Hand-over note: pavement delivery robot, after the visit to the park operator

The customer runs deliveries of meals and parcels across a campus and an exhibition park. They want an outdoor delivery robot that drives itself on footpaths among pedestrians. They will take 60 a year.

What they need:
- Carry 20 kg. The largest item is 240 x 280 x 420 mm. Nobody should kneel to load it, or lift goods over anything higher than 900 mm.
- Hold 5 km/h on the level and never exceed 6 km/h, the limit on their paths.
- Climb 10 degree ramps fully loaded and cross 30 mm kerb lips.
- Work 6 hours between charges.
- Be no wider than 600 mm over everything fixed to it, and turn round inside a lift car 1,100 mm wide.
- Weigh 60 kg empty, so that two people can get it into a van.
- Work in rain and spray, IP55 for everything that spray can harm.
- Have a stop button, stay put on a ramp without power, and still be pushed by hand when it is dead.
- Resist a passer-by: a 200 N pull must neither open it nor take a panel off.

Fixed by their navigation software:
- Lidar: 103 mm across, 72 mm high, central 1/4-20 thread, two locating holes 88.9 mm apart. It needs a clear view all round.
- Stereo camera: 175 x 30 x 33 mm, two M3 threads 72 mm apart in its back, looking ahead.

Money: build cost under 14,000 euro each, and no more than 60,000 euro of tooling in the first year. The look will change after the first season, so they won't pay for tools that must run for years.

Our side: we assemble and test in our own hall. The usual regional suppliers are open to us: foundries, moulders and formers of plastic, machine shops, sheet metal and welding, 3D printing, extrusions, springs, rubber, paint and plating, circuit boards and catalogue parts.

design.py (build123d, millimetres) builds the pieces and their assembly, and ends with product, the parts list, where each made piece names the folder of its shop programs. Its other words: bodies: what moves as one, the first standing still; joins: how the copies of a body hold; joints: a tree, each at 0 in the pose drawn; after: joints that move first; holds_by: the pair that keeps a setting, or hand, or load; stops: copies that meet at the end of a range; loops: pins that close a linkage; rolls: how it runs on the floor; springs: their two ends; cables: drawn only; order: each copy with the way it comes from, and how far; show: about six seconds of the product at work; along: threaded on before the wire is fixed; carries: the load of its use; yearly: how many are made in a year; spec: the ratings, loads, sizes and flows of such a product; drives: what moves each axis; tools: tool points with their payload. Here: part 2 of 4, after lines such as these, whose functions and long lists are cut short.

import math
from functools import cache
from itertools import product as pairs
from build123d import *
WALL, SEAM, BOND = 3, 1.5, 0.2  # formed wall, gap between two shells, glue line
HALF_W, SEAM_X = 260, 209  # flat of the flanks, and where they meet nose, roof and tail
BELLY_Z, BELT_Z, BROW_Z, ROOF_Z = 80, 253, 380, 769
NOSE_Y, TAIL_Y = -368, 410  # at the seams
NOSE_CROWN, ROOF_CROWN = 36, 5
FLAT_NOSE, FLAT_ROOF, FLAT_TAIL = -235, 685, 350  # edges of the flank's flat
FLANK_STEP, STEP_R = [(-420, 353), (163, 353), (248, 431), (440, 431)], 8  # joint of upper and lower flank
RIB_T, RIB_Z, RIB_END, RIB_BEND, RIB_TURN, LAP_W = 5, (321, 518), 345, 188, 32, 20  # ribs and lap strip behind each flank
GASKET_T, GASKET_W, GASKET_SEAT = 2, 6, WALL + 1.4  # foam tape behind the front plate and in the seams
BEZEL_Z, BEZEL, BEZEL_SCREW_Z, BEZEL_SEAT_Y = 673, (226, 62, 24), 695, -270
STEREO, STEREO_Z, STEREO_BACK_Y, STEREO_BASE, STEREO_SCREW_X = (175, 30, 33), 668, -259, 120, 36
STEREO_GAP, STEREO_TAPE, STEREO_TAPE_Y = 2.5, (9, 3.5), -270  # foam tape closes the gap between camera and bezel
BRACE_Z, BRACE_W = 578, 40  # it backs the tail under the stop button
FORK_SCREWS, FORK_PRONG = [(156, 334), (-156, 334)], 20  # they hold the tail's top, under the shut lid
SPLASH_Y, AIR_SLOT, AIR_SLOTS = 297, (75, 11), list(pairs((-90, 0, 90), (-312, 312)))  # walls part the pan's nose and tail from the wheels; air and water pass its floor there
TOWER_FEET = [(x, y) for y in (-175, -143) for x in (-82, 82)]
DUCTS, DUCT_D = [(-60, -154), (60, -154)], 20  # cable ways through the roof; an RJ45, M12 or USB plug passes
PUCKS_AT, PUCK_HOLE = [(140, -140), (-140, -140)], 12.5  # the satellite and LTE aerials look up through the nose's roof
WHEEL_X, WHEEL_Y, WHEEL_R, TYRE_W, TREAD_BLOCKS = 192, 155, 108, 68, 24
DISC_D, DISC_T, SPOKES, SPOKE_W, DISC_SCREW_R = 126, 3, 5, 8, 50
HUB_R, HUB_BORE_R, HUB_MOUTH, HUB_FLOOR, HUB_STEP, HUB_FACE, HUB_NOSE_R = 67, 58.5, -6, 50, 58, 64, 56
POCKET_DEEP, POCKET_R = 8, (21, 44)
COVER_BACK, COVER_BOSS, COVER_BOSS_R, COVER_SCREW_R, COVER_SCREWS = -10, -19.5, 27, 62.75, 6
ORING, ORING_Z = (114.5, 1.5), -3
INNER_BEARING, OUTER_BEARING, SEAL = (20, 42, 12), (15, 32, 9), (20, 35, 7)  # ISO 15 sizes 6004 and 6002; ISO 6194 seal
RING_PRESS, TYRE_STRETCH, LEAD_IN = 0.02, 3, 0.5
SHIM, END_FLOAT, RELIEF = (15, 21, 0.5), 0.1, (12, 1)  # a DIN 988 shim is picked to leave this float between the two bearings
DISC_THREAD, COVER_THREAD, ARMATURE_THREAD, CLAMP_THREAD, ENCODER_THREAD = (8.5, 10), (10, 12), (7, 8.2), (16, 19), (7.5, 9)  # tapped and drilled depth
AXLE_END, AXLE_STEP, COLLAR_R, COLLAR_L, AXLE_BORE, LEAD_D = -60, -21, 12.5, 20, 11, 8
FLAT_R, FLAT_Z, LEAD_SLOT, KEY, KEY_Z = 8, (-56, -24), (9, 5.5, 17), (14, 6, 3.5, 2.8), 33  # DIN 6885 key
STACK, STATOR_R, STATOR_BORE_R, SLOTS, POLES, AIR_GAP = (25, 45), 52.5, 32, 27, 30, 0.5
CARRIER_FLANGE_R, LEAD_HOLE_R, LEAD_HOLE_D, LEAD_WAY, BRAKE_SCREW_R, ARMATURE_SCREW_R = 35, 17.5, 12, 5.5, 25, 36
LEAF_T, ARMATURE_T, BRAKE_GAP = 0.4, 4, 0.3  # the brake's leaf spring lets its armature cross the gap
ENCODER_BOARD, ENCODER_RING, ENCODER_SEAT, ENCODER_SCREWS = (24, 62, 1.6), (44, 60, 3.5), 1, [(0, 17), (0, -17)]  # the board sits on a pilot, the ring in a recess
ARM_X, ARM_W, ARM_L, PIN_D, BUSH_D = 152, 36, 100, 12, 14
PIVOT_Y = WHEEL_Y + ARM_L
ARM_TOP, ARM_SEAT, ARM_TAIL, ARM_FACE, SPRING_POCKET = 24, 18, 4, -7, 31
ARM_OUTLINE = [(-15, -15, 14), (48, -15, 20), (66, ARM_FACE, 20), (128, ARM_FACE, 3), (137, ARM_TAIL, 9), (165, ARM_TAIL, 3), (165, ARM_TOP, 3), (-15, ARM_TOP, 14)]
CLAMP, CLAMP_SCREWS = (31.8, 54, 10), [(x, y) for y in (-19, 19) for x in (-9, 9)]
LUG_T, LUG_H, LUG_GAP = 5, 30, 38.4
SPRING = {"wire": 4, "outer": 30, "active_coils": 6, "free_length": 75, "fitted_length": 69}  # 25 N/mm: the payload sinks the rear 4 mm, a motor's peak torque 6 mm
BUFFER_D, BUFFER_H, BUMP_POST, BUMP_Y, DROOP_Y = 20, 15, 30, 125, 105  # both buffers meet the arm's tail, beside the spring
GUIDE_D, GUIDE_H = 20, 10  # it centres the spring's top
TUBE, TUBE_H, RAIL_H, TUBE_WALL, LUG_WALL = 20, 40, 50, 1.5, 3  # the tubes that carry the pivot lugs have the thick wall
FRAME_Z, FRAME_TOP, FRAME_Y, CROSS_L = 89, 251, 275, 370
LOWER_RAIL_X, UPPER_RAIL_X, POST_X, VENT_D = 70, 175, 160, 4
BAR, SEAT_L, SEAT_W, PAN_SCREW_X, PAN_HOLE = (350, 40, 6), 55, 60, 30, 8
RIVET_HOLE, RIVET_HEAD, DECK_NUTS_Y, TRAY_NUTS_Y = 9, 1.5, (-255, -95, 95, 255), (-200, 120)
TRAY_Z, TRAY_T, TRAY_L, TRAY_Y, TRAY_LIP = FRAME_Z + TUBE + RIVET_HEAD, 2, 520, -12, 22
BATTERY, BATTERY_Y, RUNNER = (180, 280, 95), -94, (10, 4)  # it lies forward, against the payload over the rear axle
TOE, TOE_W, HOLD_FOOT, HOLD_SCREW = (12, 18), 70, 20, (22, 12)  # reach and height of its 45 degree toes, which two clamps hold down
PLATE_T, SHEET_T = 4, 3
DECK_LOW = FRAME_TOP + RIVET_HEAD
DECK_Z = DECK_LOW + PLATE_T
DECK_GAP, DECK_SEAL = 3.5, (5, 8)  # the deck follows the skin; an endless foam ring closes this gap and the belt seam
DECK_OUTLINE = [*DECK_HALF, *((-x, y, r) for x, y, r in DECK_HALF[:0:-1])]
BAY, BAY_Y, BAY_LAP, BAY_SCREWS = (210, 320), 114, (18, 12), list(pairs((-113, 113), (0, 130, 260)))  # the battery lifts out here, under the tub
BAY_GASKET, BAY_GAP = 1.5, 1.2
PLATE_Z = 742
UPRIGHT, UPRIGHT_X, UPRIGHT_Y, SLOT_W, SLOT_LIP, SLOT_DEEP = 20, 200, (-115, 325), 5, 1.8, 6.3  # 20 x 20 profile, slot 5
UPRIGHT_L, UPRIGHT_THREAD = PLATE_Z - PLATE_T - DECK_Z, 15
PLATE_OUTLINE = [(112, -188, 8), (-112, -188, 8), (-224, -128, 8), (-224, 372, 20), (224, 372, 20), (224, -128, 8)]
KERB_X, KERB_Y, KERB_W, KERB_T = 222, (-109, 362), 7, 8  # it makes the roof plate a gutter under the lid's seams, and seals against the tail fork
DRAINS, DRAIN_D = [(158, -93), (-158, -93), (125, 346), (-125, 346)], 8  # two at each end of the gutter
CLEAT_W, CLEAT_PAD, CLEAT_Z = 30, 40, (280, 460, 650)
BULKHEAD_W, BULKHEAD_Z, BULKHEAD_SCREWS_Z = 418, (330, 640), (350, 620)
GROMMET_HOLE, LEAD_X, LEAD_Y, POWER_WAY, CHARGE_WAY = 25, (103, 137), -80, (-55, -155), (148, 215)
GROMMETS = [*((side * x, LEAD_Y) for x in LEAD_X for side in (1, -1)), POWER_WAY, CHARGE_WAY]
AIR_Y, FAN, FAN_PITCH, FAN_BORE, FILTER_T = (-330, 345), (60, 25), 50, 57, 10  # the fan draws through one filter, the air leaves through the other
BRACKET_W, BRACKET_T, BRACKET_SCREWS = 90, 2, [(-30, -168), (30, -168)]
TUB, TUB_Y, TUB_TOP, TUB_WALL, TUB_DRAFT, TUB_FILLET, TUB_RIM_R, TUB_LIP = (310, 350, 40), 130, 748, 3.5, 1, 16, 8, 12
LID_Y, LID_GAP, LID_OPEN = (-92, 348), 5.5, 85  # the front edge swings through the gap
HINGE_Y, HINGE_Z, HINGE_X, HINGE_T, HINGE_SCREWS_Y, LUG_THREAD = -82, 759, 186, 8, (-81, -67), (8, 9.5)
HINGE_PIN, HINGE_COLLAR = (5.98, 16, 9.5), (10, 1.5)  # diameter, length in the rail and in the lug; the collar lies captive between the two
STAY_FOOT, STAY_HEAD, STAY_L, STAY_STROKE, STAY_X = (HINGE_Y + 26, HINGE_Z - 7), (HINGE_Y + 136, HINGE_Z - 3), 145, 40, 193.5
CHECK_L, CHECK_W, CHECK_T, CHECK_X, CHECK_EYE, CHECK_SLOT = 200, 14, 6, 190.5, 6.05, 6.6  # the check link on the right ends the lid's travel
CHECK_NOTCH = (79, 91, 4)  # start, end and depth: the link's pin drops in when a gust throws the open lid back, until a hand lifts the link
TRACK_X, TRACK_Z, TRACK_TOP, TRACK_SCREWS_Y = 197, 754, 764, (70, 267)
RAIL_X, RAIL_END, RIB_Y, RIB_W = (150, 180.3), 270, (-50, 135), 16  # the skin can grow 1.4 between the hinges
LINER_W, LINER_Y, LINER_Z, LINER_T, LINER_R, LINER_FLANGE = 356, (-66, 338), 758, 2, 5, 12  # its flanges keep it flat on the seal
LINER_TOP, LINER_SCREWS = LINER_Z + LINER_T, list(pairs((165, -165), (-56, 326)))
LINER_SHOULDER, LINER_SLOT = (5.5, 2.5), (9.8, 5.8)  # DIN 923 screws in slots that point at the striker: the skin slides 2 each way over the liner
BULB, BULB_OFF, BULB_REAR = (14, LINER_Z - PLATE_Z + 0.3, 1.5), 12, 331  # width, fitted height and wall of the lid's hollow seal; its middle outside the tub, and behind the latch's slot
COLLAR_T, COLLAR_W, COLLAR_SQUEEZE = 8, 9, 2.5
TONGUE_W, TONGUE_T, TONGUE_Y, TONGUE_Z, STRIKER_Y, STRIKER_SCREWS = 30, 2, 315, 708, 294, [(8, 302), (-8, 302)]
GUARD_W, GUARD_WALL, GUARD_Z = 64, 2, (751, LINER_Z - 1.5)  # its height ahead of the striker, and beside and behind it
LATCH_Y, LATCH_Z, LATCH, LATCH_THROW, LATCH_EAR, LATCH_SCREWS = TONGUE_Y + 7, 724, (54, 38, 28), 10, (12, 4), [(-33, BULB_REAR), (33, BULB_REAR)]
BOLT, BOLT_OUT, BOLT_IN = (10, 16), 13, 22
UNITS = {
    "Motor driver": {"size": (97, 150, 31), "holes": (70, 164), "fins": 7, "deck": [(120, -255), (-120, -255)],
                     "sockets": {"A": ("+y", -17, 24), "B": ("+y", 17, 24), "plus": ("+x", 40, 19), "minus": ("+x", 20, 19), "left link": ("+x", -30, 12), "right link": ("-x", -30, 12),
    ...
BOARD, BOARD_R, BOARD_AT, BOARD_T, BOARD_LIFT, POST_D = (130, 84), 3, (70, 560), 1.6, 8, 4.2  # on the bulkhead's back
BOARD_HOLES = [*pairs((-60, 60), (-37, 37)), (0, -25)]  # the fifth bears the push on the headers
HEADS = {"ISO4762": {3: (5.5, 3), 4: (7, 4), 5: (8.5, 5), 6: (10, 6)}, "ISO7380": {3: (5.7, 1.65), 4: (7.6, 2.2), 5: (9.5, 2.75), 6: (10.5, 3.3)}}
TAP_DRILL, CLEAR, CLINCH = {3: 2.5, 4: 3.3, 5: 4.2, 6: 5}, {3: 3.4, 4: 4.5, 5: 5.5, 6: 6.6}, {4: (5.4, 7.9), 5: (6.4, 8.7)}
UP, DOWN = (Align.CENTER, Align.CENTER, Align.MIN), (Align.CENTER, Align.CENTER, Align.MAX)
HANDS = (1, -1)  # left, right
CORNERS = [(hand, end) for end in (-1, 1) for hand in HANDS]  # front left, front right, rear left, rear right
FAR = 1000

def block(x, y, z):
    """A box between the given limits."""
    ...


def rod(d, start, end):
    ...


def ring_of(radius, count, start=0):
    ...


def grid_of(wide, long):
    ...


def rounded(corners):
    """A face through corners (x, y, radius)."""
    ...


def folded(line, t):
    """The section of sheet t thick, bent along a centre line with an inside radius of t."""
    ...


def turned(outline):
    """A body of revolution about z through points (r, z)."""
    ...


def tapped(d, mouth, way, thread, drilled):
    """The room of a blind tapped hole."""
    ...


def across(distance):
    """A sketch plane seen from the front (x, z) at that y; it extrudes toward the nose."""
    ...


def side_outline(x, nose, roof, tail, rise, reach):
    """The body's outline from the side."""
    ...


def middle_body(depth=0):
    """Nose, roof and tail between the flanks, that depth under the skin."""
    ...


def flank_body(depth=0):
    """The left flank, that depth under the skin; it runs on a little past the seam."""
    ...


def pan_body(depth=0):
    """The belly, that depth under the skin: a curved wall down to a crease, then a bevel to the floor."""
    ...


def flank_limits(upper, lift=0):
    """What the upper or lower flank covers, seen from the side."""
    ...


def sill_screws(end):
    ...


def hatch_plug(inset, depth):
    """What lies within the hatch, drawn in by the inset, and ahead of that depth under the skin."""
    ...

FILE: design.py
def make_lid_rail_left():  # with the hinge eye, and a lug for the gas spring or the check link
    top, outer = LINER_TOP, HINGE_X + HINGE_T / 2
    with BuildPart() as rail:
        add(block(RAIL_X, (LID_Y[0] + 4, RAIL_END), (top, FAR)))
        add(block((RAIL_X[0], outer), (STAY_HEAD[0] - 14, STAY_HEAD[0] + 14), (top, FAR)))
        with BuildSketch(Plane.YZ.offset(RAIL_X[0])):
            add(rounded([(HINGE_Y - 8, HINGE_Z + 5, 0), (HINGE_Y - 8, HINGE_Z - 8, 7), (HINGE_Y + 8, HINGE_Z - 8, 7), (HINGE_Y + 13, HINGE_Z + 5, 0)]))
        extrude(amount=RAIL_X[1] - RAIL_X[0])
        with BuildSketch(Plane.YZ.offset(outer)):
            add(rounded([(STAY_HEAD[0] + u, STAY_HEAD[1] + v, r) for u, v, r in ((-12, 6, 0), (-7, -8, 6), (7, -8, 6), (12, 6, 0))]))
        extrude(amount=LINER_W / 2 + 1.5 - outer)
        add(middle_body(WALL + BOND), mode=Mode.INTERSECT)
        for d, deep in ((HINGE_PIN[0] + 0.12, HINGE_PIN[1] + 1), (HINGE_COLLAR[0] + 0.4, HINGE_COLLAR[1])):
            add(rod(d, (RAIL_X[1], HINGE_Y, HINGE_Z), (RAIL_X[1] - deep, HINGE_Y, HINGE_Z)), mode=Mode.SUBTRACT)
        add(rod(5, (*LINER_SCREWS[0], top), (*LINER_SCREWS[0], FAR)), mode=Mode.SUBTRACT)
        add(rod(6, (outer, *STAY_HEAD), (LINER_W / 2, *STAY_HEAD)), mode=Mode.SUBTRACT)
    return rail.part


def make_lid_rail_right():
    with BuildPart() as rail:
        add(make_lid_rail_left().mirror(Plane.YZ))
    return rail.part


def make_lid_rib():
    with BuildPart() as rib:
        add(block((1 - RAIL_X[0], RAIL_X[0] - 1), (-RIB_W / 2, RIB_W / 2), (LINER_TOP, FAR)))
        add(middle_body(WALL + BOND), mode=Mode.INTERSECT)
    return rib.part


def make_striker_rib():  # along the lid's rear edge; the striker's screws make the liner's one fixed point
    x, y = LINER_SCREWS[1]
    with BuildPart() as rib:
        add(block((-x - RIB_W / 2, x + RIB_W / 2), (y - RIB_W / 2, y + RIB_W / 2), (LINER_TOP, FAR)))
        add(block((-TONGUE_W, TONGUE_W), (STRIKER_Y, y), (LINER_TOP, FAR)))
        add(middle_body(WALL + BOND), mode=Mode.INTERSECT)
        for place in (*LINER_SCREWS[1::2], *STRIKER_SCREWS):
            add(rod(5, (*place, LINER_TOP), (*place, FAR)), mode=Mode.SUBTRACT)
    return rib.part


TONGUE_SLOT, SLOT_Y = (TONGUE_W + 8, 10, 3), TONGUE_Y + 1.5  # the tongue swings back as it rises


def make_latch_guard():  # inside the lid's seal, it keeps wires and run-off from the tongue's slot
    with BuildPart() as guard:
        with BuildSketch(Plane((0, SLOT_Y, PLATE_Z))):
            RectangleRounded(GUARD_W, TONGUE_SLOT[1] + 2 * GUARD_WALL, GUARD_WALL)
            RectangleRounded(*TONGUE_SLOT, mode=Mode.SUBTRACT)
        extrude(amount=GUARD_Z[1] - PLATE_Z)
        add(block((-TONGUE_SLOT[0] / 2, TONGUE_SLOT[0] / 2), (STRIKER_Y, SLOT_Y), (GUARD_Z[0], FAR)), mode=Mode.SUBTRACT)
    return guard.part


HINGE_PIN_ENDS = [[(HINGE_PIN[0] / 2 - LEAD_IN, tip), (HINGE_PIN[0] / 2, tip - math.copysign(LEAD_IN, tip)), (HINGE_PIN[0] / 2, root), (HINGE_COLLAR[0] / 2, root)]
                  for tip, root in ((-HINGE_PIN[1], -HINGE_COLLAR[1]), (HINGE_PIN[2], 0))]


def make_hinge_pin():  # it has no drive; the lid comes off only with its lugs, which are screwed on from inside
    inner, outer = HINGE_PIN_ENDS
    return turned([(0, -HINGE_PIN[1]), *inner, *outer[::-1], (0, HINGE_PIN[2])])


# ---------------------------------------------------------------- motor wheel

def spoke_gaps(inner, outer, spoke, corner):
    """The openings between the spokes."""
    with BuildSketch() as gaps:
        Circle(outer)
        Circle(inner, mode=Mode.SUBTRACT)
        with PolarLocations(outer / 2, SPOKES):
            Rectangle(outer + 4, spoke, mode=Mode.SUBTRACT)
        fillet(gaps.vertices(), corner)
    return gaps.sketch


def hub_pockets():
    return spoke_gaps(*POCKET_R, SPOKE_W, 3.5)


HUB_OUTSIDE = [(HUB_NOSE_R - 0.5, HUB_FACE), (HUB_NOSE_R, HUB_FACE - 0.5), (HUB_NOSE_R, HUB_STEP), (HUB_R - 1.5, HUB_STEP), (HUB_R, HUB_STEP - 1.5), (HUB_R, HUB_MOUTH)]
HUB_SEAT_R, AXLE_TIP, AXLE_SHOULDER = (OUTER_BEARING[1] - RING_PRESS) / 2, HUB_FLOOR + OUTER_BEARING[2], HUB_FLOOR - END_FLOAT - SHIM[2]
RECESS_R, RECESS_Z = ENCODER_RING[1] / 2 + 0.03, HUB_FLOOR + ENCODER_SEAT
HUB_INSIDE = [(HUB_BORE_R + 0.5, HUB_MOUTH), (HUB_BORE_R, HUB_MOUTH + 1), (HUB_BORE_R, STACK[1] + 1), (HUB_BORE_R - 3, STACK[1] + 1), (HUB_BORE_R - 3, HUB_FLOOR),
              (RECESS_R + 0.3, HUB_FLOOR), (RECESS_R, HUB_FLOOR + 0.3), (RECESS_R, RECESS_Z), (HUB_SEAT_R + LEAD_IN, RECESS_Z), (HUB_SEAT_R, RECESS_Z + LEAD_IN), (HUB_SEAT_R, AXLE_TIP)]


def make_hub():
    with BuildPart() as hub:
        add(turned([(0, HUB_FACE), *HUB_OUTSIDE, *HUB_INSIDE, (0, AXLE_TIP)]))
        add(rod(2 * RELIEF[0], (0, 0, AXLE_TIP), (0, 0, AXLE_TIP + RELIEF[1])), mode=Mode.SUBTRACT)  # the shoulder meets the outer ring only
        with BuildSketch(Plane.XY.offset(HUB_FACE)):
            add(hub_pockets())
        extrude(amount=-POCKET_DEEP, mode=Mode.SUBTRACT)
        for x, y in ring_of(DISC_SCREW_R, SPOKES):
            add(tapped(4, (x, y, HUB_FACE), (0, 0, -1), *DISC_THREAD), mode=Mode.SUBTRACT)
        for x, y in ring_of(COVER_SCREW_R, COVER_SCREWS):
            add(tapped(4, (x, y, HUB_MOUTH), (0, 0, 1), *COVER_THREAD), mode=Mode.SUBTRACT)
    return hub.part


SPIGOT_R, GROOVE = HUB_BORE_R - 0.03, (ORING[0] / 2, ORING_Z - 1.1, ORING_Z + 1.1)
COVER_FRONT = [(SPIGOT_R - 0.5, 0), (SPIGOT_R, -0.5), (SPIGOT_R, HUB_MOUTH), (HUB_R, HUB_MOUTH), (HUB_R, COVER_BACK)]
COVER_REAR = [(COVER_BOSS_R - 1, COVER_BOSS), (COVER_BOSS_R, COVER_BOSS + 1), (COVER_BOSS_R, COVER_BACK), (HUB_R, COVER_BACK)]
RING_SEAT_R = (INNER_BEARING[1] - RING_PRESS) / 2
COVER_INSIDE = [(RING_SEAT_R + 0.5, 0), (RING_SEAT_R, -0.5), (RING_SEAT_R, -INNER_BEARING[2]), (SEAL[1] / 2, -INNER_BEARING[2]), (SEAL[1] / 2, COVER_BOSS + LEAD_IN), (SEAL[1] / 2 + LEAD_IN, COVER_BOSS)]


def make_hub_cover():
    with BuildPart() as cover:
        add(turned([*COVER_FRONT, *COVER_REAR[-2::-1], *COVER_INSIDE[::-1]]))
        add(turned([(GROOVE[0], GROOVE[1]), (HUB_R, GROOVE[1]), (HUB_R, GROOVE[2]), (GROOVE[0], GROOVE[2])]), mode=Mode.SUBTRACT)
        for x, y in ring_of(COVER_SCREW_R, COVER_SCREWS):
            add(rod(CLEAR[4], (x, y, COVER_BACK), (x, y, HUB_MOUTH)), mode=Mode.SUBTRACT)
        for x, y in ring_of(ARMATURE_SCREW_R, 3):
            add(tapped(4, (x, y, 0), (0, 0, -1), *ARMATURE_THREAD), mode=Mode.SUBTRACT)
    return cover.part


SEAT_R, JOURNAL_R, TIP_R = 10.02, INNER_BEARING[0] / 2, OUTER_BEARING[0] / 2
AXLE_INNER = [(JOURNAL_R - 1.2, AXLE_END), (JOURNAL_R - 0.02, AXLE_END + 2), (JOURNAL_R - 0.02, AXLE_STEP - 1), (JOURNAL_R, AXLE_STEP), (JOURNAL_R, 0), (COLLAR_R, 0)]
AXLE_OUTER = [(TIP_R - 0.5, AXLE_TIP), (TIP_R, AXLE_TIP - 0.5), (TIP_R, AXLE_SHOULDER), (SEAT_R - 0.7, AXLE_SHOULDER), (SEAT_R, AXLE_SHOULDER - 1.5), (SEAT_R, COLLAR_L), (COLLAR_R, COLLAR_L)]
AXLE_BORE_END = 10


def make_axle():
    with BuildPart() as axle:
        add(turned([(0, AXLE_END), *AXLE_INNER, *AXLE_OUTER[::-1], (0, AXLE_TIP)]))
        add(turned([(0, AXLE_END), (AXLE_BORE / 2, AXLE_END), (AXLE_BORE / 2, AXLE_BORE_END), (0, AXLE_BORE_END + 0.18 * AXLE_BORE)]), mode=Mode.SUBTRACT)
        add(block((FLAT_R, 20), (-20, 20), FLAT_Z), mode=Mode.SUBTRACT)  # the clamp plate bears here and takes the torque
        with BuildSketch(Plane.YZ):  # the lead's way out to the stator
            SlotCenterPoint((0, (LEAD_SLOT[1] + LEAD_SLOT[2]) / 2), (0, LEAD_SLOT[2]), LEAD_SLOT[0])
        extrude(amount=20, mode=Mode.SUBTRACT)
        with BuildSketch(Plane.YZ.offset(KEY[2] - JOURNAL_R)):
            with Locations((0, KEY_Z)):
                SlotOverall(KEY[0], KEY[1], rotation=90)
        extrude(amount=-10, mode=Mode.SUBTRACT)
    return axle.part


PILOT_R, PILOT_Z = ENCODER_BOARD[0] / 2 - 0.03, STACK[1] + 1.5
CARRIER_OUTSIDE = [(PILOT_R - 0.3, PILOT_Z), (PILOT_R, PILOT_Z - 0.3), (PILOT_R, STACK[1]), (STATOR_BORE_R - 0.55, STACK[1]), (STATOR_BORE_R - 0.05, STACK[1] - 0.5), (STATOR_BORE_R - 0.05, STACK[0]),
                   (CARRIER_FLANGE_R, STACK[0]), (CARRIER_FLANGE_R, COLLAR_L)]
CARRIER_BORE = [(JOURNAL_R + LEAD_IN, PILOT_Z), (JOURNAL_R, PILOT_Z - LEAD_IN), (JOURNAL_R, COLLAR_L + LEAD_IN), (JOURNAL_R + LEAD_IN, COLLAR_L)]


def make_stator_carrier():
    with BuildPart() as carrier:
        add(turned([*CARRIER_OUTSIDE, *CARRIER_BORE[::-1]]))
        add(block((-JOURNAL_R - KEY[3], 0), (-KEY[1] / 2, KEY[1] / 2), (0, HUB_FLOOR)), mode=Mode.SUBTRACT)
        add(rod(LEAD_HOLE_D, (LEAD_HOLE_R, 0, 0), (LEAD_HOLE_R, 0, HUB_FLOOR)), mode=Mode.SUBTRACT)
        add(block((LEAD_HOLE_R, STATOR_R), (-LEAD_HOLE_D / 2, LEAD_HOLE_D / 2), (COLLAR_L, COLLAR_L + LEAD_WAY)), mode=Mode.SUBTRACT)  # the phases pass behind the brake to the coils
        for x, y in ring_of(BRAKE_SCREW_R, 3, 60):
            add(tapped(4, (x, y, COLLAR_L), (0, 0, 1), *COVER_THREAD), mode=Mode.SUBTRACT)
        for x, y in ENCODER_SCREWS:
            add(tapped(3, (x, y, STACK[1]), (0, 0, -1), *ENCODER_THREAD), mode=Mode.SUBTRACT)
    return carrier.part


def make_wheel_disc():  # it clamps the tyre's lip to the hub
    with BuildPart() as disc:
        with BuildSketch():
            Circle(DISC_D / 2)
            add(spoke_gaps(13, DISC_SCREW_R + 1, SPOKE_W, 4), mode=Mode.SUBTRACT)
            with PolarLocations(DISC_SCREW_R, SPOKES):
                Circle(6)
                Circle(CLEAR[4] / 2, mode=Mode.SUBTRACT)
        extrude(amount=DISC_T)
    return disc.part


# ---------------------------------------------------------------- suspension

def make_swing_arm():
    with BuildPart() as arm:
        with BuildSketch(Plane.YZ):
            add(rounded(ARM_OUTLINE))
            Circle(BUSH_D / 2, mode=Mode.SUBTRACT)
            with Locations((ARM_L, 0)):
                Circle(JOURNAL_R, mode=Mode.SUBTRACT)
        extrude(amount=ARM_W / 2, both=True)
        for hand in HANDS:  # lead-ins for the bushes and the axle
            for y, r in ((0, BUSH_D / 2), (ARM_L, JOURNAL_R)):
                add(Solid.make_cone(r + LEAD_IN, r, LEAD_IN, Plane((hand * ARM_W / 2, y, 0), z_dir=(-hand, 0, 0))), mode=Mode.SUBTRACT)
        add(rod(SPRING_POCKET, (0, ARM_L, ARM_SEAT), (0, ARM_L, ARM_TOP)), mode=Mode.SUBTRACT)
        for x, y in CLAMP_SCREWS:
            add(tapped(6, (x, ARM_L + y, ARM_FACE), (0, 0, 1), *CLAMP_THREAD), mode=Mode.SUBTRACT)
    return arm.part


def make_clamp_plate():
    with BuildPart() as plate:
        with BuildSketch():
            RectangleRounded(CLAMP[0], CLAMP[1], 4)
            with Locations(*CLAMP_SCREWS):
                Circle(CLEAR[6] / 2, mode=Mode.SUBTRACT)
        extrude(amount=CLAMP[2])
    return plate.part


PIN_R, PIN_GRIP = PIN_D / 2 - 0.02, LUG_GAP + 2 * LUG_T + 0.4
PIN_OUTSIDE = [(PIN_R - 0.7, -PIN_GRIP - 3.5), (PIN_R, -PIN_GRIP - 2.8), (PIN_R, 0), (8, 0), (8, 3)]
PIN_GROOVE = (4.5, -PIN_GRIP - 1.15, -PIN_GRIP)  # for a DIN 6799 clip, size 9


def make_pivot_pin():
    with BuildPart() as pin:
        add(turned([(0, PIN_OUTSIDE[0][1]), *PIN_OUTSIDE, (0, PIN_OUTSIDE[-1][1])]))
        add(turned([(PIN_GROOVE[0], PIN_GROOVE[1]), (9, PIN_GROOVE[1]), (9, PIN_GROOVE[2]), (PIN_GROOVE[0], PIN_GROOVE[2])]), mode=Mode.SUBTRACT)
    return pin.part


GUIDE_NOSE = [(GUIDE_D / 2 - 1.5, GUIDE_H), (GUIDE_D / 2, GUIDE_H - 4)]


def make_spring_guide():
    return turned([(CLEAR[6] / 2, 0), (GUIDE_D / 2, 0), *GUIDE_NOSE[::-1], (CLEAR[6] / 2, GUIDE_H)])


def make_coil_spring():
    with BuildPart() as spring:
        Cylinder(SPRING["outer"] / 2, SPRING["fitted_length"], align=UP)
        Cylinder(SPRING["outer"] / 2 - SPRING["wire"], SPRING["fitted_length"], align=UP, mode=Mode.SUBTRACT)
    return spring.part


# ---------------------------------------------------------------- welded frame

POST_L = FRAME_TOP - FRAME_Z - 2 * TUBE_H
TUBES = {"cross_member": (TUBE_H, TUBE_WALL, CROSS_L, []), "pivot_member": (TUBE_H, LUG_WALL, CROSS_L, []), "post": (TUBE, TUBE_WALL, POST_L, [(0, VENT_D)]),
         "upper_rail": (RAIL_H, TUBE_WALL, 2 * FRAME_Y, [(y, RIVET_HOLE) for y in DECK_NUTS_Y]), "lower_rail": (TUBE, TUBE_WALL, 2 * FRAME_Y, [(y, RIVET_HOLE) for y in TRAY_NUTS_Y])}
TUBE_INSIDE_R = 1.5


def box_tube(high, wall, length, holes):
    """EN 10305-5 tube along x, standing on z = 0, with holes in its top wall."""
    with BuildPart() as tube:
        with BuildSketch(Plane.YZ):
            with Locations((0, high / 2)):
                RectangleRounded(TUBE, high, TUBE_INSIDE_R + wall)
                RectangleRounded(TUBE - 2 * wall, high - 2 * wall, TUBE_INSIDE_R, mode=Mode.SUBTRACT)
        extrude(amount=length / 2, both=True)
        for x, d in holes:
            add(rod(d, (x, 0, high), (x, 0, high / 2)), mode=Mode.SUBTRACT)
    return tube.part


def make_pivot_member():
    return box_tube(*TUBES["pivot_member"])


def make_cross_member():
    return box_tube(*TUBES["cross_member"])


def make_post():
    return box_tube(*TUBES["post"])


def make_upper_rail():
    return box_tube(*TUBES["upper_rail"])


def make_lower_rail():
    return box_tube(*TUBES["lower_rail"])


SEAT_X, SEAT_Y = UPPER_RAIL_X + TUBE / 2 - SEAT_L / 2, (WHEEL_Y + BUMP_Y) / 2
BARS = {"spring_bar": (*BAR[:2], [(x, 0) for x in (-ARM_X, -PAN_SCREW_X, PAN_SCREW_X, ARM_X)]), "spring_seat": (SEAT_L, SEAT_W, [(ARM_X - SEAT_X, y - SEAT_Y) for y in (WHEEL_Y, BUMP_Y)])}


def flat_bar(length, wide, holes):
    """Flat steel along x with M6 threads."""
    with BuildPart() as bar:
        Box(length, wide, BAR[2], align=UP)
        with Locations(*holes):
            Cylinder(3, BAR[2], align=UP, mode=Mode.SUBTRACT)
    return bar.part


def make_spring_bar():  # under the arms' tails
    return flat_bar(*BARS["spring_bar"])


def make_spring_seat():  # over each spring and its bump buffer
    return flat_bar(*BARS["spring_seat"])


def make_pivot_lug():
    foot = FRAME_Y - PIVOT_Y
    with BuildPart() as lug:
        with BuildSketch():
            add(rounded([(foot, -LUG_H / 2, 0), (foot, LUG_H / 2, 0), (-LUG_H / 2, LUG_H / 2, 14), (-LUG_H / 2, -LUG_H / 2, 14)]))
            Circle(PIN_D / 2, mode=Mode.SUBTRACT)
        extrude(amount=LUG_T)
        chamfer(lug.edges().filter_by(GeomType.CIRCLE).filter_by(lambda edge: edge.is_closed), LEAD_IN)
    return lug.part


# ---------------------------------------------------------------- plates, profiles and bent sheet

def unit_holes(name, where):
    return [(x + u, y + v) for x, y in UNITS[name].get(where, []) for u, v in grid_of(*UNITS[name]["holes"])]


UPRIGHTS = [(hand * UPRIGHT_X, UPRIGHT_Y[end > 0]) for hand, end in CORNERS]
DECK_NUTS = [(hand * UPPER_RAIL_X, y) for y in DECK_NUTS_Y for hand in HANDS]
TRAY_NUTS = [(hand * LOWER_RAIL_X, y) for y in TRAY_NUTS_Y for hand in HANDS]
FAN_SCREWS, OUTLET_SCREWS = ([(u, y + v) for u, v in grid_of(FAN_PITCH, FAN_PITCH)] for y in AIR_Y)
BOARD_POSTS = [(-BOARD_AT[0] - x, BOARD_AT[1] + z) for x, z in BOARD_HOLES]
BULKHEAD_SCREWS = [(hand * UPRIGHT_X, z) for z in BULKHEAD_SCREWS_Z for hand in HANDS]
LUG_SCREWS = [*((hand * HINGE_X, y) for hand in HANDS for y in HINGE_SCREWS_Y), *((-TRACK_X - HINGE_T / 2, y) for y in TRACK_SCREWS_Y)]
UNIT_HOLES = {where: [place for name in UNITS for place in unit_holes(name, where)] for where in ("deck", "front", "back")}
DECK_TAPS = {4: [*FAN_SCREWS, *OUTLET_SCREWS, *BAY_SCREWS, *UNIT_HOLES["deck"]]}
BULKHEAD_TAPS = {4: [*UNIT_HOLES["front"], *((-x, z) for x, z in UNIT_HOLES["back"])]}
PLATE_TAPS = {4: BRACKET_SCREWS + LATCH_SCREWS}


def pierced(outline, t, holes, taps, openings=()):
    """A flat plate: holes are (diameter, places), taps {thread: places}."""
    with BuildPart() as plate:
        with BuildSketch():
            add(outline)
            for opening in openings:
                add(opening, mode=Mode.SUBTRACT)
            for d, places in (*holes, *taps.items()):
                with Locations(*places):
                    Circle(d / 2, mode=Mode.SUBTRACT)
        extrude(amount=t)
    return plate.part


def bay_opening():
    return Pos(0, BAY_Y) * RectangleRounded(*BAY, 6)


def bay_cover():
    return Pos(0, BAY_Y) * RectangleRounded(BAY[0] + 2 * BAY_LAP[0], BAY[1] + 2 * BAY_LAP[1], 10)


def make_deck():
    holes = [(CLEAR[6] + 0.9, DECK_NUTS), (CLEAR[5], UPRIGHTS), (CLEAR[6], sill_screws(-1) + sill_screws(1)), (GROMMET_HOLE, GROMMETS), (DRAIN_D + BOND, DRAINS), (FAN_BORE - 3, [(0, y) for y in AIR_Y])]
    return pierced(rounded(DECK_OUTLINE), PLATE_T, holes, DECK_TAPS, [bay_opening()])


def make_battery_cover():  # it bears the tub's floor
    return pierced(bay_cover(), SHEET_T, [(CLEAR[4], BAY_SCREWS)], {})


def make_cover_gasket():
    return pierced(bay_cover(), BAY_GASKET, [(CLEAR[5], BAY_SCREWS)], {}, [bay_opening()])


def splash_wall(end):
    """It stands across the pan, from its floor to the deck, and keeps the tyres' spray from a filter."""
    floor, y = BELLY_Z + WALL, end * (SPLASH_Y + WALL)
    reach = lambda z: math.floor(max(hit.X for hit, _ in pan_body(WALL).find_intersection_points(Axis((0, y, z + 0.01), (1, 0, 0)))) - BOND)
    side = [*((reach(z), z, 0) for z in (floor, 108, 130, 155, 180, 205, 244)), (SEAM_X + 30, DECK_LOW - 0.5, 0)]
    return pierced(rounded([*side, *((-x, z, r) for x, z, r in side[::-1])]), WALL, [], {})


def make_front_splash_wall():
    return splash_wall(-1)


def make_rear_splash_wall():
    return splash_wall(1)


RIB_X = (UPRIGHT_X + UPRIGHT / 2 + 0.5, HALF_W - WALL)  # a push on a flank reaches the uprights through its ribs


def make_lower_flank_rib():  # it runs on round the front shoulder
    reach = RIB_BEND * math.tan(math.radians(RIB_TURN / 2))
    corner = Vector(RIB_X[1], FLAT_NOSE - reach)
    tip = corner + Vector(0, -reach - 2).rotate(Axis.Z, -RIB_TURN)
    return pierced(rounded([(RIB_X[1], RIB_END, 0), (RIB_X[0], RIB_END, 5), (RIB_X[0], UPRIGHT_Y[0] - UPRIGHT, 50), (228, -250, 100), (tip.X - 10, tip.Y + 6, 3), (tip.X, tip.Y, 0), (corner.X, corner.Y, RIB_BEND)]), RIB_T, [], {})


def make_upper_flank_rib():
    return pierced(rounded([(RIB_X[1], RIB_END, 0), (RIB_X[0], RIB_END, 5), (RIB_X[0], UPRIGHT_Y[0] - UPRIGHT, 20), (RIB_X[1] - 10, -200, 3), (RIB_X[1], -200, 0)]), RIB_T, [], {})


def make_lap_strip():  # bonded to the lower flank, it backs the upper one's edge
    return pierced(folded([(FLAT_NOSE + 5, FLANK_STEP[0][1]), *FLANK_STEP[1:3], (RIB_END, FLANK_STEP[-1][1])], LAP_W), WALL, [], {})


def make_deck_seal():
    with BuildPart() as seal:
        with BuildSketch():
            add(rounded(DECK_OUTLINE))
            offset(amount=DECK_SEAL[0])
            add(rounded(DECK_OUTLINE), mode=Mode.SUBTRACT)
        extrude(amount=DECK_SEAL[1])
    return seal.part


def make_rain_kerb():
    long = KERB_Y[1] - KERB_Y[0]
    with BuildPart() as kerb:
        with BuildSketch():
            with Locations((0, sum(KERB_Y) / 2)):
                RectangleRounded(2 * KERB_X, long, KERB_W + 3)
                RectangleRounded(2 * (KERB_X - KERB_W), long - 2 * KERB_W, 3, mode=Mode.SUBTRACT)
        extrude(amount=KERB_T)
    return kerb.part


def make_roof_plate():
    openings = [round_tub(2), Pos(0, SLOT_Y) * RectangleRounded(*TONGUE_SLOT)]
    holes = [(CLEAR[5], UPRIGHTS + FORK_SCREWS), (CLINCH[5][0], TOWER_FEET), (GROMMET_HOLE, DUCTS), (DRAIN_D + BOND, DRAINS), (CLEAR[4], LUG_SCREWS), (PUCK_HOLE, PUCKS_AT)]
    return pierced(rounded(PLATE_OUTLINE), PLATE_T, holes, PLATE_TAPS, openings)


def make_bulkhead():
    outline = Pos(0, sum(BULKHEAD_Z) / 2) * RectangleRounded(BULKHEAD_W, BULKHEAD_Z[1] - BULKHEAD_Z[0], 6)
    return pierced(outline, PLATE_T, [(CLEAR[5], BULKHEAD_SCREWS), (POST_D, BOARD_POSTS)], BULKHEAD_TAPS)


def round_tub(grow):
    """The tub's outline at its rim, larger by so much all round."""
    return Pos(0, TUB_Y) * RectangleRounded(TUB[0] + 2 * grow, TUB[1] + 2 * grow, TUB[2] + grow)


def make_tub_collar():  # under the roof plate, it keeps the tub from rattling
    return pierced(round_tub(COLLAR_W - COLLAR_SQUEEZE), COLLAR_T, [], {}, [round_tub(-COLLAR_SQUEEZE)])


def upright_section():
    """20 x 20 profile with four slots 5."""
    half, lip, floor = UPRIGHT / 2, UPRIGHT / 2 - SLOT_LIP, UPRIGHT / 2 - SLOT_DEEP
    side = [(half, -half + 1), (half, -SLOT_W / 2), (lip, -SLOT_W / 2), (lip, -5.6), (lip - 1.4, -5.6), (floor, -2.5), (floor, 2.5), (lip - 1.4, 5.6), (lip, 5.6), (lip, SLOT_W / 2), (half, SLOT_W / 2), (half, half - 1)]
    return [(x * c - y * s, x * s + y * c) for c, s in ((1, 0), (0, 1), (-1, 0), (0, -1)) for x, y in side]

def make_upright():
    with BuildPart() as upright:
        with BuildSketch():
            Polygon(*upright_section(), align=None)
            Circle(TAP_DRILL[5] / 2, mode=Mode.SUBTRACT)
        extrude(amount=UPRIGHT_L)
        add(rod(5, (0, 0, 0), (0, 0, UPRIGHT_THREAD)), mode=Mode.SUBTRACT)
        add(rod(5, (0, 0, UPRIGHT_L), (0, 0, UPRIGHT_L - UPRIGHT_THREAD)), mode=Mode.SUBTRACT)
    return upright.part


HINGE_LUG_OUTLINE = [(HINGE_Y - 6.5, PLATE_Z, 0), (STAY_FOOT[0] + 8, PLATE_Z, 0), (STAY_FOOT[0] + 8, STAY_FOOT[1] + 5, 3), (HINGE_Y + 14, HINGE_Z, 10), (HINGE_Y + 6, HINGE_Z + 6.5, 6), (HINGE_Y - 6.5, HINGE_Z + 6.5, 6)]


def make_hinge_lug():
    with BuildPart() as lug:
        add(pierced(rounded(HINGE_LUG_OUTLINE), HINGE_T, [(8, [(HINGE_Y, HINGE_Z)])], {5: [STAY_FOOT]}))
        for y in HINGE_SCREWS_Y:
            add(tapped(4, (y, PLATE_Z, HINGE_T / 2), (0, 1, 0), *LUG_THREAD), mode=Mode.SUBTRACT)
    return lug.part


def slider_y(angle):
    """Where the check link's far pin stands with the lid at that angle."""
    head = Vector(STAY_HEAD[0] - HINGE_Y, STAY_HEAD[1] - HINGE_Z).rotate(Axis.Z, angle)
    return HINGE_Y + head.X + math.sqrt(CHECK_L ** 2 - (HINGE_Z + head.Y - TRACK_Z) ** 2)


TRACK_SLOT = (round(slider_y(LID_OPEN) + CHECK_SLOT / 2 - 3, 1), round(slider_y(0) + 3))


def make_check_link():
    return pierced(Pos(CHECK_L / 2, 0) * SlotCenterToCenter(CHECK_L, CHECK_W), CHECK_T, [(CHECK_EYE, [(0, 0)])], {5: [(CHECK_L, 0)]})


def make_check_track():
    ends = TRACK_SCREWS_Y[0] - 8, TRACK_SCREWS_Y[-1] + 8
    outline = rounded([(ends[0], PLATE_Z, 0), (ends[1], PLATE_Z, 0), (ends[1], TRACK_TOP, 5), (ends[0], TRACK_TOP, 5)])
    slot = Pos(sum(TRACK_SLOT) / 2, TRACK_Z) * SlotCenterToCenter(TRACK_SLOT[1] - TRACK_SLOT[0], CHECK_SLOT)
    start, end, deep = CHECK_NOTCH
    notch = Pos((start + end) / 2, TRACK_Z - CHECK_SLOT / 2 - deep) * RectangleRounded(end - start, deep + CHECK_SLOT - 1, 3, align=(Align.CENTER, Align.MIN))
    with BuildPart() as track:
        add(pierced(outline, HINGE_T, [], {}, [slot, notch]))
        for y in TRACK_SCREWS_Y:
            add(tapped(4, (y, PLATE_Z, HINGE_T / 2), (0, 1, 0), *LUG_THREAD), mode=Mode.SUBTRACT)
    return track.part


def bent(line, t, wide, holes=()):
    """Sheet bent along a centre line in x and z, wide along y; holes are (diameter, place, axis)."""
    with BuildPart() as sheet:
        with BuildSketch(Plane.XZ):
            add(folded(line, t))
        extrude(amount=wide / 2, both=True)
        for d, place, axis in holes:
            add(rod(d, Vector(place) - Vector(axis) * t, Vector(place) + Vector(axis) * t), mode=Mode.SUBTRACT)
    return sheet.part


TRAY_SIDE, HOLD_KNEE = BATTERY[0] / 2 + TRAY_T + TRAY_T / 2, -SHEET_T / 2 * math.tan(math.radians(22.5))
HOLD_Y = [BATTERY_Y + end * (BATTERY[1] / 2 + TOE[1]) for end in (-1, 1)]
HOLD_SCREWS = [(hand * HOLD_SCREW[0], HOLD_Y[end > 0] + end * HOLD_SCREW[1]) for hand, end in CORNERS]
CLEAT_REACH, BRACKET_Y, BRACKET_Z = HALF_W - WALL - UPRIGHT_X - SHEET_T / 2, STEREO_BACK_Y + BRACKET_T / 2, PLATE_Z - PLATE_T - BRACKET_T / 2
BRACE_HALF = [(UPRIGHT_X + 12, SHEET_T / 2), (UPRIGHT_X - 18, SHEET_T / 2), (45, TAIL_Y - WALL - 1 - UPRIGHT_Y[1] - UPRIGHT / 2 - SHEET_T / 2)]
BENT = {
    "tail_brace": ([*((-x, z) for x, z in BRACE_HALF), *BRACE_HALF[::-1]], SHEET_T, BRACE_W, [(CLEAR[6], (hand * UPRIGHT_X, 0, SHEET_T / 2), (0, 0, 1)) for hand in HANDS]),
    "battery_tray": ([(-TRAY_SIDE, TRAY_LIP), (-TRAY_SIDE, TRAY_T / 2), (TRAY_SIDE, TRAY_T / 2), (TRAY_SIDE, TRAY_LIP)], TRAY_T, TRAY_L,
                     [(d, (x, y - TRAY_Y, TRAY_T / 2), (0, 0, 1)) for d, places in ((CLEAR[6] + 0.9, TRAY_NUTS), (CLINCH[5][0], HOLD_SCREWS)) for x, y in places]),
    "battery_clamp": ([(-HOLD_FOOT, SHEET_T / 2), (HOLD_KNEE, SHEET_T / 2), (HOLD_KNEE + 14, SHEET_T / 2 + 14)], SHEET_T, TOE_W,
                      [(CLEAR[6], (-HOLD_SCREW[1], hand * HOLD_SCREW[0], SHEET_T / 2), (0, 0, 1)) for hand in HANDS]),
    "flank_cleat": ([(-10, SHEET_T / 2), (CLEAT_REACH, SHEET_T / 2), (CLEAT_REACH, CLEAT_PAD)], SHEET_T, CLEAT_W, [(CLEAR[6], (0, 0, SHEET_T / 2), (0, 0, 1))]),
    "camera_bracket": ([(BRACKET_SCREWS[0][1] + 12, BRACKET_Z), (PLATE_OUTLINE[0][1] - 5, BRACKET_Z), (BRACKET_Y, BEZEL_SCREW_Z + 10), (BRACKET_Y, STEREO_Z - 14)], BRACKET_T, BRACKET_W,
                       [*((CLEAR[4], (y, x, BRACKET_Z), (0, 0, 1)) for x, y in BRACKET_SCREWS), (CLINCH[4][0], (BRACKET_Y, 0, BEZEL_SCREW_Z), (1, 0, 0)),
                        *((CLEAR[3], (BRACKET_Y, hand * STEREO_SCREW_X, STEREO_Z), (1, 0, 0)) for hand in HANDS)]),
}


def make_battery_tray():
    return bent(*BENT["battery_tray"])


def make_battery_clamp():
    return bent(*BENT["battery_clamp"])


def make_flank_cleat():
    return bent(*BENT["flank_cleat"])


def make_tail_brace():
    return bent(*BENT["tail_brace"])


def make_camera_bracket():
    return bent(*BENT["camera_bracket"])


LINER_SIDE = [((LINER_W - LINER_T) / 2, z) for z in (LINER_Z + LINER_T / 2, LINER_TOP - LINER_FLANGE)]
LINER_LINE, LINER_L = [*((-x, z) for x, z in LINER_SIDE[::-1]), *LINER_SIDE], LINER_Y[1] - LINER_Y[0]
STRIKER_LINE = [(STRIKER_Y, LINER_Z - TONGUE_T / 2), (TONGUE_Y, LINER_Z - TONGUE_T / 2), (TONGUE_Y, TONGUE_Z)]
TONGUE_WINDOW, WINDOW_LIFT = (BOLT[0] + 4, BOLT[1], 1), -0.3


def liner_holes():
    """The striker's two holes and the four slots, about the liner's middle."""
    middle = sum(LINER_Y) / 2
    with BuildSketch() as holes:
        with Locations(*((x, y - middle) for x, y in STRIKER_SCREWS)):
            Circle(CLEAR[4] / 2)
        for x, y in LINER_SCREWS:
            with Locations((x, y - middle)):
                SlotOverall(*LINER_SLOT, rotation=math.degrees(math.atan2(y - STRIKER_SCREWS[0][1], x)))
    return holes.sketch


def make_lid_liner():
    with BuildPart() as liner:
        add(bent(LINER_LINE, LINER_T, LINER_L))
        fillet(liner.edges().filter_by(Axis.X).group_by(Axis.Z)[0], LINER_R)
        with BuildSketch(Plane.XY.offset(LINER_Z)):
            add(liner_holes())
        extrude(amount=LINER_T, mode=Mode.SUBTRACT)
    return liner.part


def make_striker():  # x runs along the robot
    with BuildPart() as striker:
        add(bent(STRIKER_LINE, TONGUE_T, TONGUE_W, [(CLEAR[4], (y, x, STRIKER_LINE[0][1]), (0, 0, 1)) for x, y in STRIKER_SCREWS]))
        with BuildSketch(Plane.YZ.offset(TONGUE_Y)):
            with Locations((0, LATCH_Z + WINDOW_LIFT)):
                RectangleRounded(*TONGUE_WINDOW)
        extrude(amount=TONGUE_T, both=True, mode=Mode.SUBTRACT)
    return striker.part


def make_body_board():
    return pierced(RectangleRounded(*BOARD, BOARD_R), BOARD_T, [(3.2, BOARD_HOLES)], {})


# ---------------------------------------------------------------- bought parts

@cache
def make_screw(standard, d, length):
    head, high = HEADS[standard][d]
    shank = [(0, -length), (d / 2 - 0.4, -length), (d / 2, 0.5 - length)]
    top = {"ISO4762": [(d / 2, 0), (head / 2, 0), (head / 2, 0.9 * high), (0.45 * head, high), (0, high)],
           "ISO7380": [(d / 2, 0), (head / 2, 0), (head / 2, 0.15 * high), (0.42 * head, 0.55 * high), (0.25 * head, high), (0, high)]}[standard]
    with BuildPart() as screw:
        add(turned(shank + top))
        with BuildSketch(Plane.XY.offset(top[-1][1])):
            RegularPolygon(d * (0.4 if standard == "ISO4762" else 0.31), 6, major_radius=False)
        extrude(amount=-0.55 * high, mode=Mode.SUBTRACT)
    return screw.part


def headed(d, length, head, high):
    return turned([(0, -length), (d / 2 - 0.4, -length), (d / 2, 0.5 - length), (d / 2, 0), (head / 2, 0), (head / 2, 0.7 * high), (0.4 * head, high), (0, high)])


@cache
def make_ring(bore, outer, low, high):
    return turned([(bore / 2, low), (outer / 2, low), (outer / 2, high), (bore / 2, high)])


@cache
def make_nut(d, flats, high):
    with BuildPart() as nut:
        with BuildSketch():
            RegularPolygon(flats / 2, 6, major_radius=False)
            Circle(d / 2, mode=Mode.SUBTRACT)
        extrude(amount=high)
    return nut.part


@cache
def make_clinch_nut(d):
    shank, body = CLINCH[d]
    return turned([(d / 2, -0.9), (shank / 2, -0.9), (shank / 2, 0), (body / 2, 0), (body / 2, 2), (d / 2, 2)])


def make_rivet_nut():
    return turned([(3.6, RIVET_HEAD), (6.5, RIVET_HEAD), (6.5, 0), (4.45, 0), (4.45, -14), (3, -14), (3, -7.5), (3.6, -7.5)])


def make_slot_nut():
    with BuildPart() as nut:
        with BuildSketch(Plane.YZ.offset(-4)):
            Polygon((-4, 0), (-4, -2.4), (-2.7, -3.7), (2.7, -3.7), (4, -2.4), (4, 0), (2.4, 0), (2.4, 0.8), (-2.4, 0.8), (-2.4, 0), align=None)
        extrude(amount=11.5)
        with Locations((5.9, 0, -3.5)):
            Sphere(1)
        Cylinder(2.5, 12, mode=Mode.SUBTRACT)
    return nut.part


def make_standoff(d, flats, length, stud, deep):
    with BuildPart() as standoff:
        with BuildSketch():
            RegularPolygon(flats / 2, 6, major_radius=False, rotation=30)
        extrude(amount=length)
        Cylinder(d / 2, stud, align=DOWN)
        add(rod(d, (0, 0, length), (0, 0, length - deep)), mode=Mode.SUBTRACT)
    return standoff.part


def make_shoulder_screw(length):
    with BuildPart() as screw:
        add(turned([(0, -9.5), (2.1, -9.5), (2.5, -9), (2.5, 0), (2.99, 0), (2.99, length), (5, length), (5, length + 4.5), (0, length + 4.5)]))
        with BuildSketch(Plane.XY.offset(length + 4.5)):
            RegularPolygon(1.5, 6, major_radius=False)
        extrude(amount=-2.4, mode=Mode.SUBTRACT)
    return screw.part


def make_liner_screw():
    r, long = LINER_SHOULDER[0] / 2, LINER_SHOULDER[1]
    with BuildPart() as screw:
        add(turned([(0, -6), (1.6, -6), (2, -5.5), (2, 0), (r, 0), (r, long), (4.25, long), (4.25, long + 2.4), (0, long + 2.4)]))
        with Locations((0, 0, long + 2.4)):
            Box(9, 1.2, 1.2, align=DOWN, mode=Mode.SUBTRACT)
    return screw.part


def make_bush(bore, outer, length, flange):
    return turned([(bore / 2 + 0.02, 1), (flange / 2, 1), (flange / 2, 0), (outer / 2, 0), (outer / 2, 1.6 - length), (outer / 2 - 0.3, 1 - length), (bore / 2 + 0.02, 1 - length)])


def make_pin_clip():
    with BuildPart() as clip:
        with BuildSketch():
            Circle(9.25)
            Circle(PIN_GROOVE[0], mode=Mode.SUBTRACT)
            Rectangle(7.6, 12, align=(Align.CENTER, Align.MIN), mode=Mode.SUBTRACT)
        extrude(amount=1.1)
    return clip.part


def make_buffer():
    return turned([(0, -8), (3, -8), (3, 0), (BUFFER_D / 2, 0), (BUFFER_D / 2, BUFFER_H), (0, BUFFER_H)])


def make_grommet():  # drawn without the membrane that closes round the cable
    r = GROMMET_HOLE / 2
    return turned([(r - 3, 2), (r + 3, 2), (r + 3, 0), (r, 0), (r, -PLATE_T), (r + 1.2, -PLATE_T), (r - 0.5, -PLATE_T - 3), (r - 3, -PLATE_T - 3)])


@cache
def make_bearing(sizes, outer):
    bore, outside, wide = sizes
    split_d = bore + 0.32 * (outside - bore)
    seat, edge, race = (outside / 2, outside / 2 - 0.4, split_d / 2 + 0.1) if outer else (bore / 2, bore / 2 + 0.4, split_d / 2)
    return turned([(race, 0), (edge, 0), (seat, 0.4), (seat, wide - 0.4), (edge, wide), (race, wide)])


def make_shaft_seal():
    bore, outside, wide = SEAL
    return turned([(bore / 2, 0), (outside / 2, 0), (outside / 2, wide), (outside / 2 - 1.8, wide), (outside / 2 - 1.8, 2), (bore / 2 + 2.5, 2), (bore / 2 + 2.5, wide - 1), (bore / 2, wide - 2), (bore / 2 + 1, 1.5)])


def make_oring():
    with BuildPart() as ring:
        Torus((ORING[0] + ORING[1]) / 2, ORING[1] / 2)
    return ring.part


def make_lead_seal():
    r = AXLE_BORE / 2
    return turned([(LEAD_D / 2, -2), (r + 1.5, -2), (r + 1.5, 0), (r + 0.3, 0), (r + 0.3, 8), (r - 0.5, 10), (LEAD_D / 2, 10)])


def make_hatch_gasket():
    """Foam tape, drawn as it lies in the carrier's rebate."""
    with BuildPart() as gasket:
        add(hatch_plug(2, GASKET_SEAT))
        add(middle_body(GASKET_SEAT - GASKET_T), mode=Mode.INTERSECT)
        add(hatch_plug(2 + GASKET_W, 2 * WALL + BOND), mode=Mode.SUBTRACT)
    return gasket.part


def seam_gasket(y):
    """Foam tape, drawn as it lies on an edge of the nose or the tail, between those limits; it ends in the deck seal."""
    lean = math.hypot(1, 2 * NOSE_CROWN / SEAM_X)
    outer, inner = (side_outline(0, NOSE_Y + depth * lean, ROOF_Z - depth, TAIL_Y - depth, 0.62, 0.64) for depth in (1, WALL + 1))
    with BuildPart() as gasket:
        extrude(outer, amount=GASKET_T / 2, both=True)
        extrude(inner, amount=GASKET_T, both=True, mode=Mode.SUBTRACT)
        add(block((-FAR, FAR), y, (DECK_Z + 0.5, FAR)), mode=Mode.INTERSECT)
    return gasket.part


def make_nose_gasket():
    return seam_gasket((-FAR, LID_Y[0] - LID_GAP))


def make_tail_gasket():
    return seam_gasket((LID_Y[1] + 2 * SEAM, FAR))


@cache
def make_step_gasket_left():
    """Foam tape, drawn as it lies on the lower flank's edge."""
    with BuildPart() as gasket:
        add(flank_body(1))
        add(flank_body(WALL), mode=Mode.SUBTRACT)
        with BuildSketch(Plane.YZ.offset(SEAM_X + SEAM)):
            add(flank_limits(False, GASKET_T))
            add(flank_limits(False), mode=Mode.SUBTRACT)
        extrude(amount=HALF_W, mode=Mode.INTERSECT)
    return gasket.part


def make_step_gasket_right():
    with BuildPart() as gasket:
        add(make_step_gasket_left().mirror(Plane.YZ))
    return gasket.part


def make_camera_gasket():
    with BuildPart() as gasket:
        with BuildSketch():
            SlotOverall(STEREO[0] + 2 * STEREO_TAPE[1], STEREO[1] + 2 * STEREO_TAPE[1])
            SlotOverall(*STEREO[:2], mode=Mode.SUBTRACT)
        extrude(amount=STEREO_TAPE[0])
    return gasket.part


def make_lid_seal():
    """A hollow D profile, 18.5 high when free, drawn as it lies round tub and latch under the shut lid."""
    wide, high, wall = BULB
    x, front = TUB[0] / 2 + BULB_OFF, TUB_Y - TUB[1] / 2 - BULB_OFF
    path = (Pos(0, (front + BULB_REAR) / 2) * RectangleRounded(2 * x, BULB_REAR - front, TUB[2] + BULB_OFF)).wire()
    with BuildPart() as seal:
        for inset, mode in ((0, Mode.ADD), (wall, Mode.SUBTRACT)):
            with BuildSketch(across(TUB_Y)):
                add(rounded([(x + side * (wide / 2 - inset), z, r) for side, z, r in ((-1, inset, 0), (1, inset, 0), (1, high - inset, 5 - inset), (-1, high - inset, 5 - inset))]))
            sweep(path=path, is_frenet=True, mode=mode)
        add(rod(2.5, (x, TUB_Y, high / 2), (x - wide, TUB_Y, high / 2)), mode=Mode.SUBTRACT)  # it breathes here
    return seal.part


def make_encoder_board():
    outline = Circle(ENCODER_BOARD[1] / 2)
    with BuildPart() as board:
        add(pierced(outline, ENCODER_BOARD[2], [(ENCODER_BOARD[0], [(0, 0)]), (3.2, ENCODER_SCREWS)], {}))
        Cone(ENCODER_BOARD[0] / 2 + 0.3, ENCODER_BOARD[0] / 2, 0.3, align=UP, mode=Mode.SUBTRACT)
    return board.part


def make_key():
    with BuildPart() as key:
        with BuildSketch():
            SlotOverall(KEY[0], KEY[1])
        extrude(amount=KEY[1])
    return key.part


def make_stator():
    middle, stack = sum(STACK) / 2, STACK[1] - STACK[0]
    with BuildPart() as stator:
        with BuildSketch(Plane.XY.offset(STACK[0])):
            Circle(STATOR_R)
            Circle(STATOR_R - 2, mode=Mode.SUBTRACT)
            with PolarLocations(STATOR_R, SLOTS, 180 / SLOTS):
                Rectangle(6, 2.5, mode=Mode.SUBTRACT)
            Circle(STATOR_BORE_R + 5)
            Circle(STATOR_BORE_R, mode=Mode.SUBTRACT)
        extrude(amount=stack)
        chamfer(stator.edges().filter_by(GeomType.CIRCLE).filter_by(lambda edge: edge.radius < STATOR_BORE_R + 1), LEAD_IN)
        with Locations((0, 0, middle)):
            with PolarLocations(43.6, SLOTS):  # a coil on each tooth
                Box(14.2, 7.6, stack + 6.5)
    return stator.part


def make_rotor():
    with BuildPart() as rotor:
        with BuildSketch(Plane.XY.offset(STACK[0] - 1)):
            Circle(HUB_BORE_R - 0.04)
            Circle(STATOR_R + AIR_GAP, mode=Mode.SUBTRACT)
            with PolarLocations(STATOR_R + AIR_GAP, POLES):  # gaps between the magnets
                Rectangle(5, 1.5, mode=Mode.SUBTRACT)
        extrude(amount=STACK[1] - STACK[0] + 2)
        chamfer(rotor.edges().filter_by(GeomType.CIRCLE).group_by(SortBy.RADIUS)[-1], LEAD_IN)
    return rotor.part


def make_brake_magnet():
    face = LEAF_T + ARMATURE_T + BRAKE_GAP
    with BuildPart() as magnet:
        add(turned([(30, face), (44, face), (44, COLLAR_L), (20, COLLAR_L), (20, COLLAR_L - 4), (30, COLLAR_L - 4)]))
        with Locations(*((x, y, COLLAR_L) for x, y in ring_of(BRAKE_SCREW_R, 3, 60))):
            Hole(CLEAR[4] / 2, 4)
    return magnet.part


def make_brake_spring():  # three screws hold it to the hub cover; between them it is riveted to the armature
    return pierced(Circle(42), LEAF_T, [(60, [(0, 0)]), (4.3, ring_of(ARMATURE_SCREW_R, 3)), (4, ring_of(ARMATURE_SCREW_R, 3, 60))], {})


def make_brake_armature():
    with BuildPart() as armature:
        add(make_ring(56, 88, LEAF_T, LEAF_T + ARMATURE_T))
        with PolarLocations(ARMATURE_SCREW_R, 3, 60):  # the rivets
            Cylinder(2, LEAF_T, align=UP)
        with PolarLocations(ARMATURE_SCREW_R, 3):  # it stays clear of the screws' heads
            Cylinder(4.5, LEAF_T + ARMATURE_T, align=UP, mode=Mode.SUBTRACT)
    return armature.part


def make_tyre():
    bore, lip = HUB_R - TYRE_STRETCH / 2, HUB_NOSE_R - TYRE_STRETCH / 2
    with BuildPart() as tyre:
        with BuildSketch(Plane.XZ):
            add(rounded([(bore, 0, 0), (WHEEL_R, 0, 20), (WHEEL_R, TYRE_W, 20), (DISC_D / 2 + 3, TYRE_W, 3), (DISC_D / 2 + 0.5, HUB_FACE + 0.4, 0),
                         (lip, HUB_FACE + 0.4, 0), (lip, HUB_STEP, 0), (bore, HUB_STEP, 0)]))
            with Locations((WHEEL_R, TYRE_W / 2 - 7), (WHEEL_R, TYRE_W / 2 + 7)):
                Rectangle(6, 3, mode=Mode.SUBTRACT)
        revolve(axis=Axis.Z)
        for z, lean, start in ((4, 35, 0), (TYRE_W - 4, -35, 180 / TREAD_BLOCKS)):  # notches between the shoulder blocks
            with Locations((0, 0, z)):
                with PolarLocations(WHEEL_R - 1, TREAD_BLOCKS, start):
                    Box(17, 7, 50, rotation=(0, lean, 0), mode=Mode.SUBTRACT)
    return tyre.part


def stay_eye(x, way):
    with BuildPart() as eye:
        with Locations((x, 0)):
            Cylinder(6, 6)
        add(block((x, x + way * 13), (-4.8, 4.8), (-3, 3)))
        add(rod(10.8, (x + way * 13, 0, 0), (x + way * 16, 0, 0)))
        add(rod(6.1, (x, 0, -3), (x, 0, 3)), mode=Mode.SUBTRACT)
    return eye.part


def make_stay_tube():
    with BuildPart() as tube:
        add(rod(15, (16, 0, 0), (86, 0, 0)))
        fillet(tube.edges().filter_by(GeomType.CIRCLE), 1.5)
        add(rod(6.2, (22, 0, 0), (86, 0, 0)), mode=Mode.SUBTRACT)
        add(stay_eye(0, 1))
    return tube.part


def make_stay_rod():
    with BuildPart() as stay:
        add(rod(6, (STAY_L - 81, 0, 0), (STAY_L - 16, 0, 0)))
        add(stay_eye(STAY_L, -1))
    return stay.part


def make_latch_body():
    half, top = LATCH[0] / 2, LATCH[2] / 2
    with BuildPart() as body:
        add(block((-half, half), (0, LATCH[1]), (-top, top)))
        add(block((-half - LATCH_EAR[0], half + LATCH_EAR[0]), (0, 24), (top - LATCH_EAR[1], top)))
        add(block((-BOLT[0] / 2 - 0.1, BOLT[0] / 2 + 0.1), (0, BOLT_IN + LATCH_THROW), (-BOLT[1] / 2 - 0.1, BOLT[1] / 2 + 0.1)), mode=Mode.SUBTRACT)
        with Locations(*((x, y - LATCH_Y, top) for x, y in LATCH_SCREWS)):
            Hole(CLEAR[4] / 2, LATCH_EAR[1])
    return body.part


def make_latch_bolt():  # the tongue lands 3 mm inside the ramp's upper end
    half = BOLT[1] / 2
    with BuildPart() as bolt:
        with BuildSketch(Plane.YZ):
            Polygon((-BOLT_OUT, -half), (BOLT_IN, -half), (BOLT_IN, half), (-1, half), (-BOLT_OUT, 2 - half), align=None)
        extrude(amount=BOLT[0] / 2, both=True)
    return bolt.part


SIDES = {"+x": (1, 0), "-x": (-1, 0), "+y": (0, 1), "-y": (0, -1)}
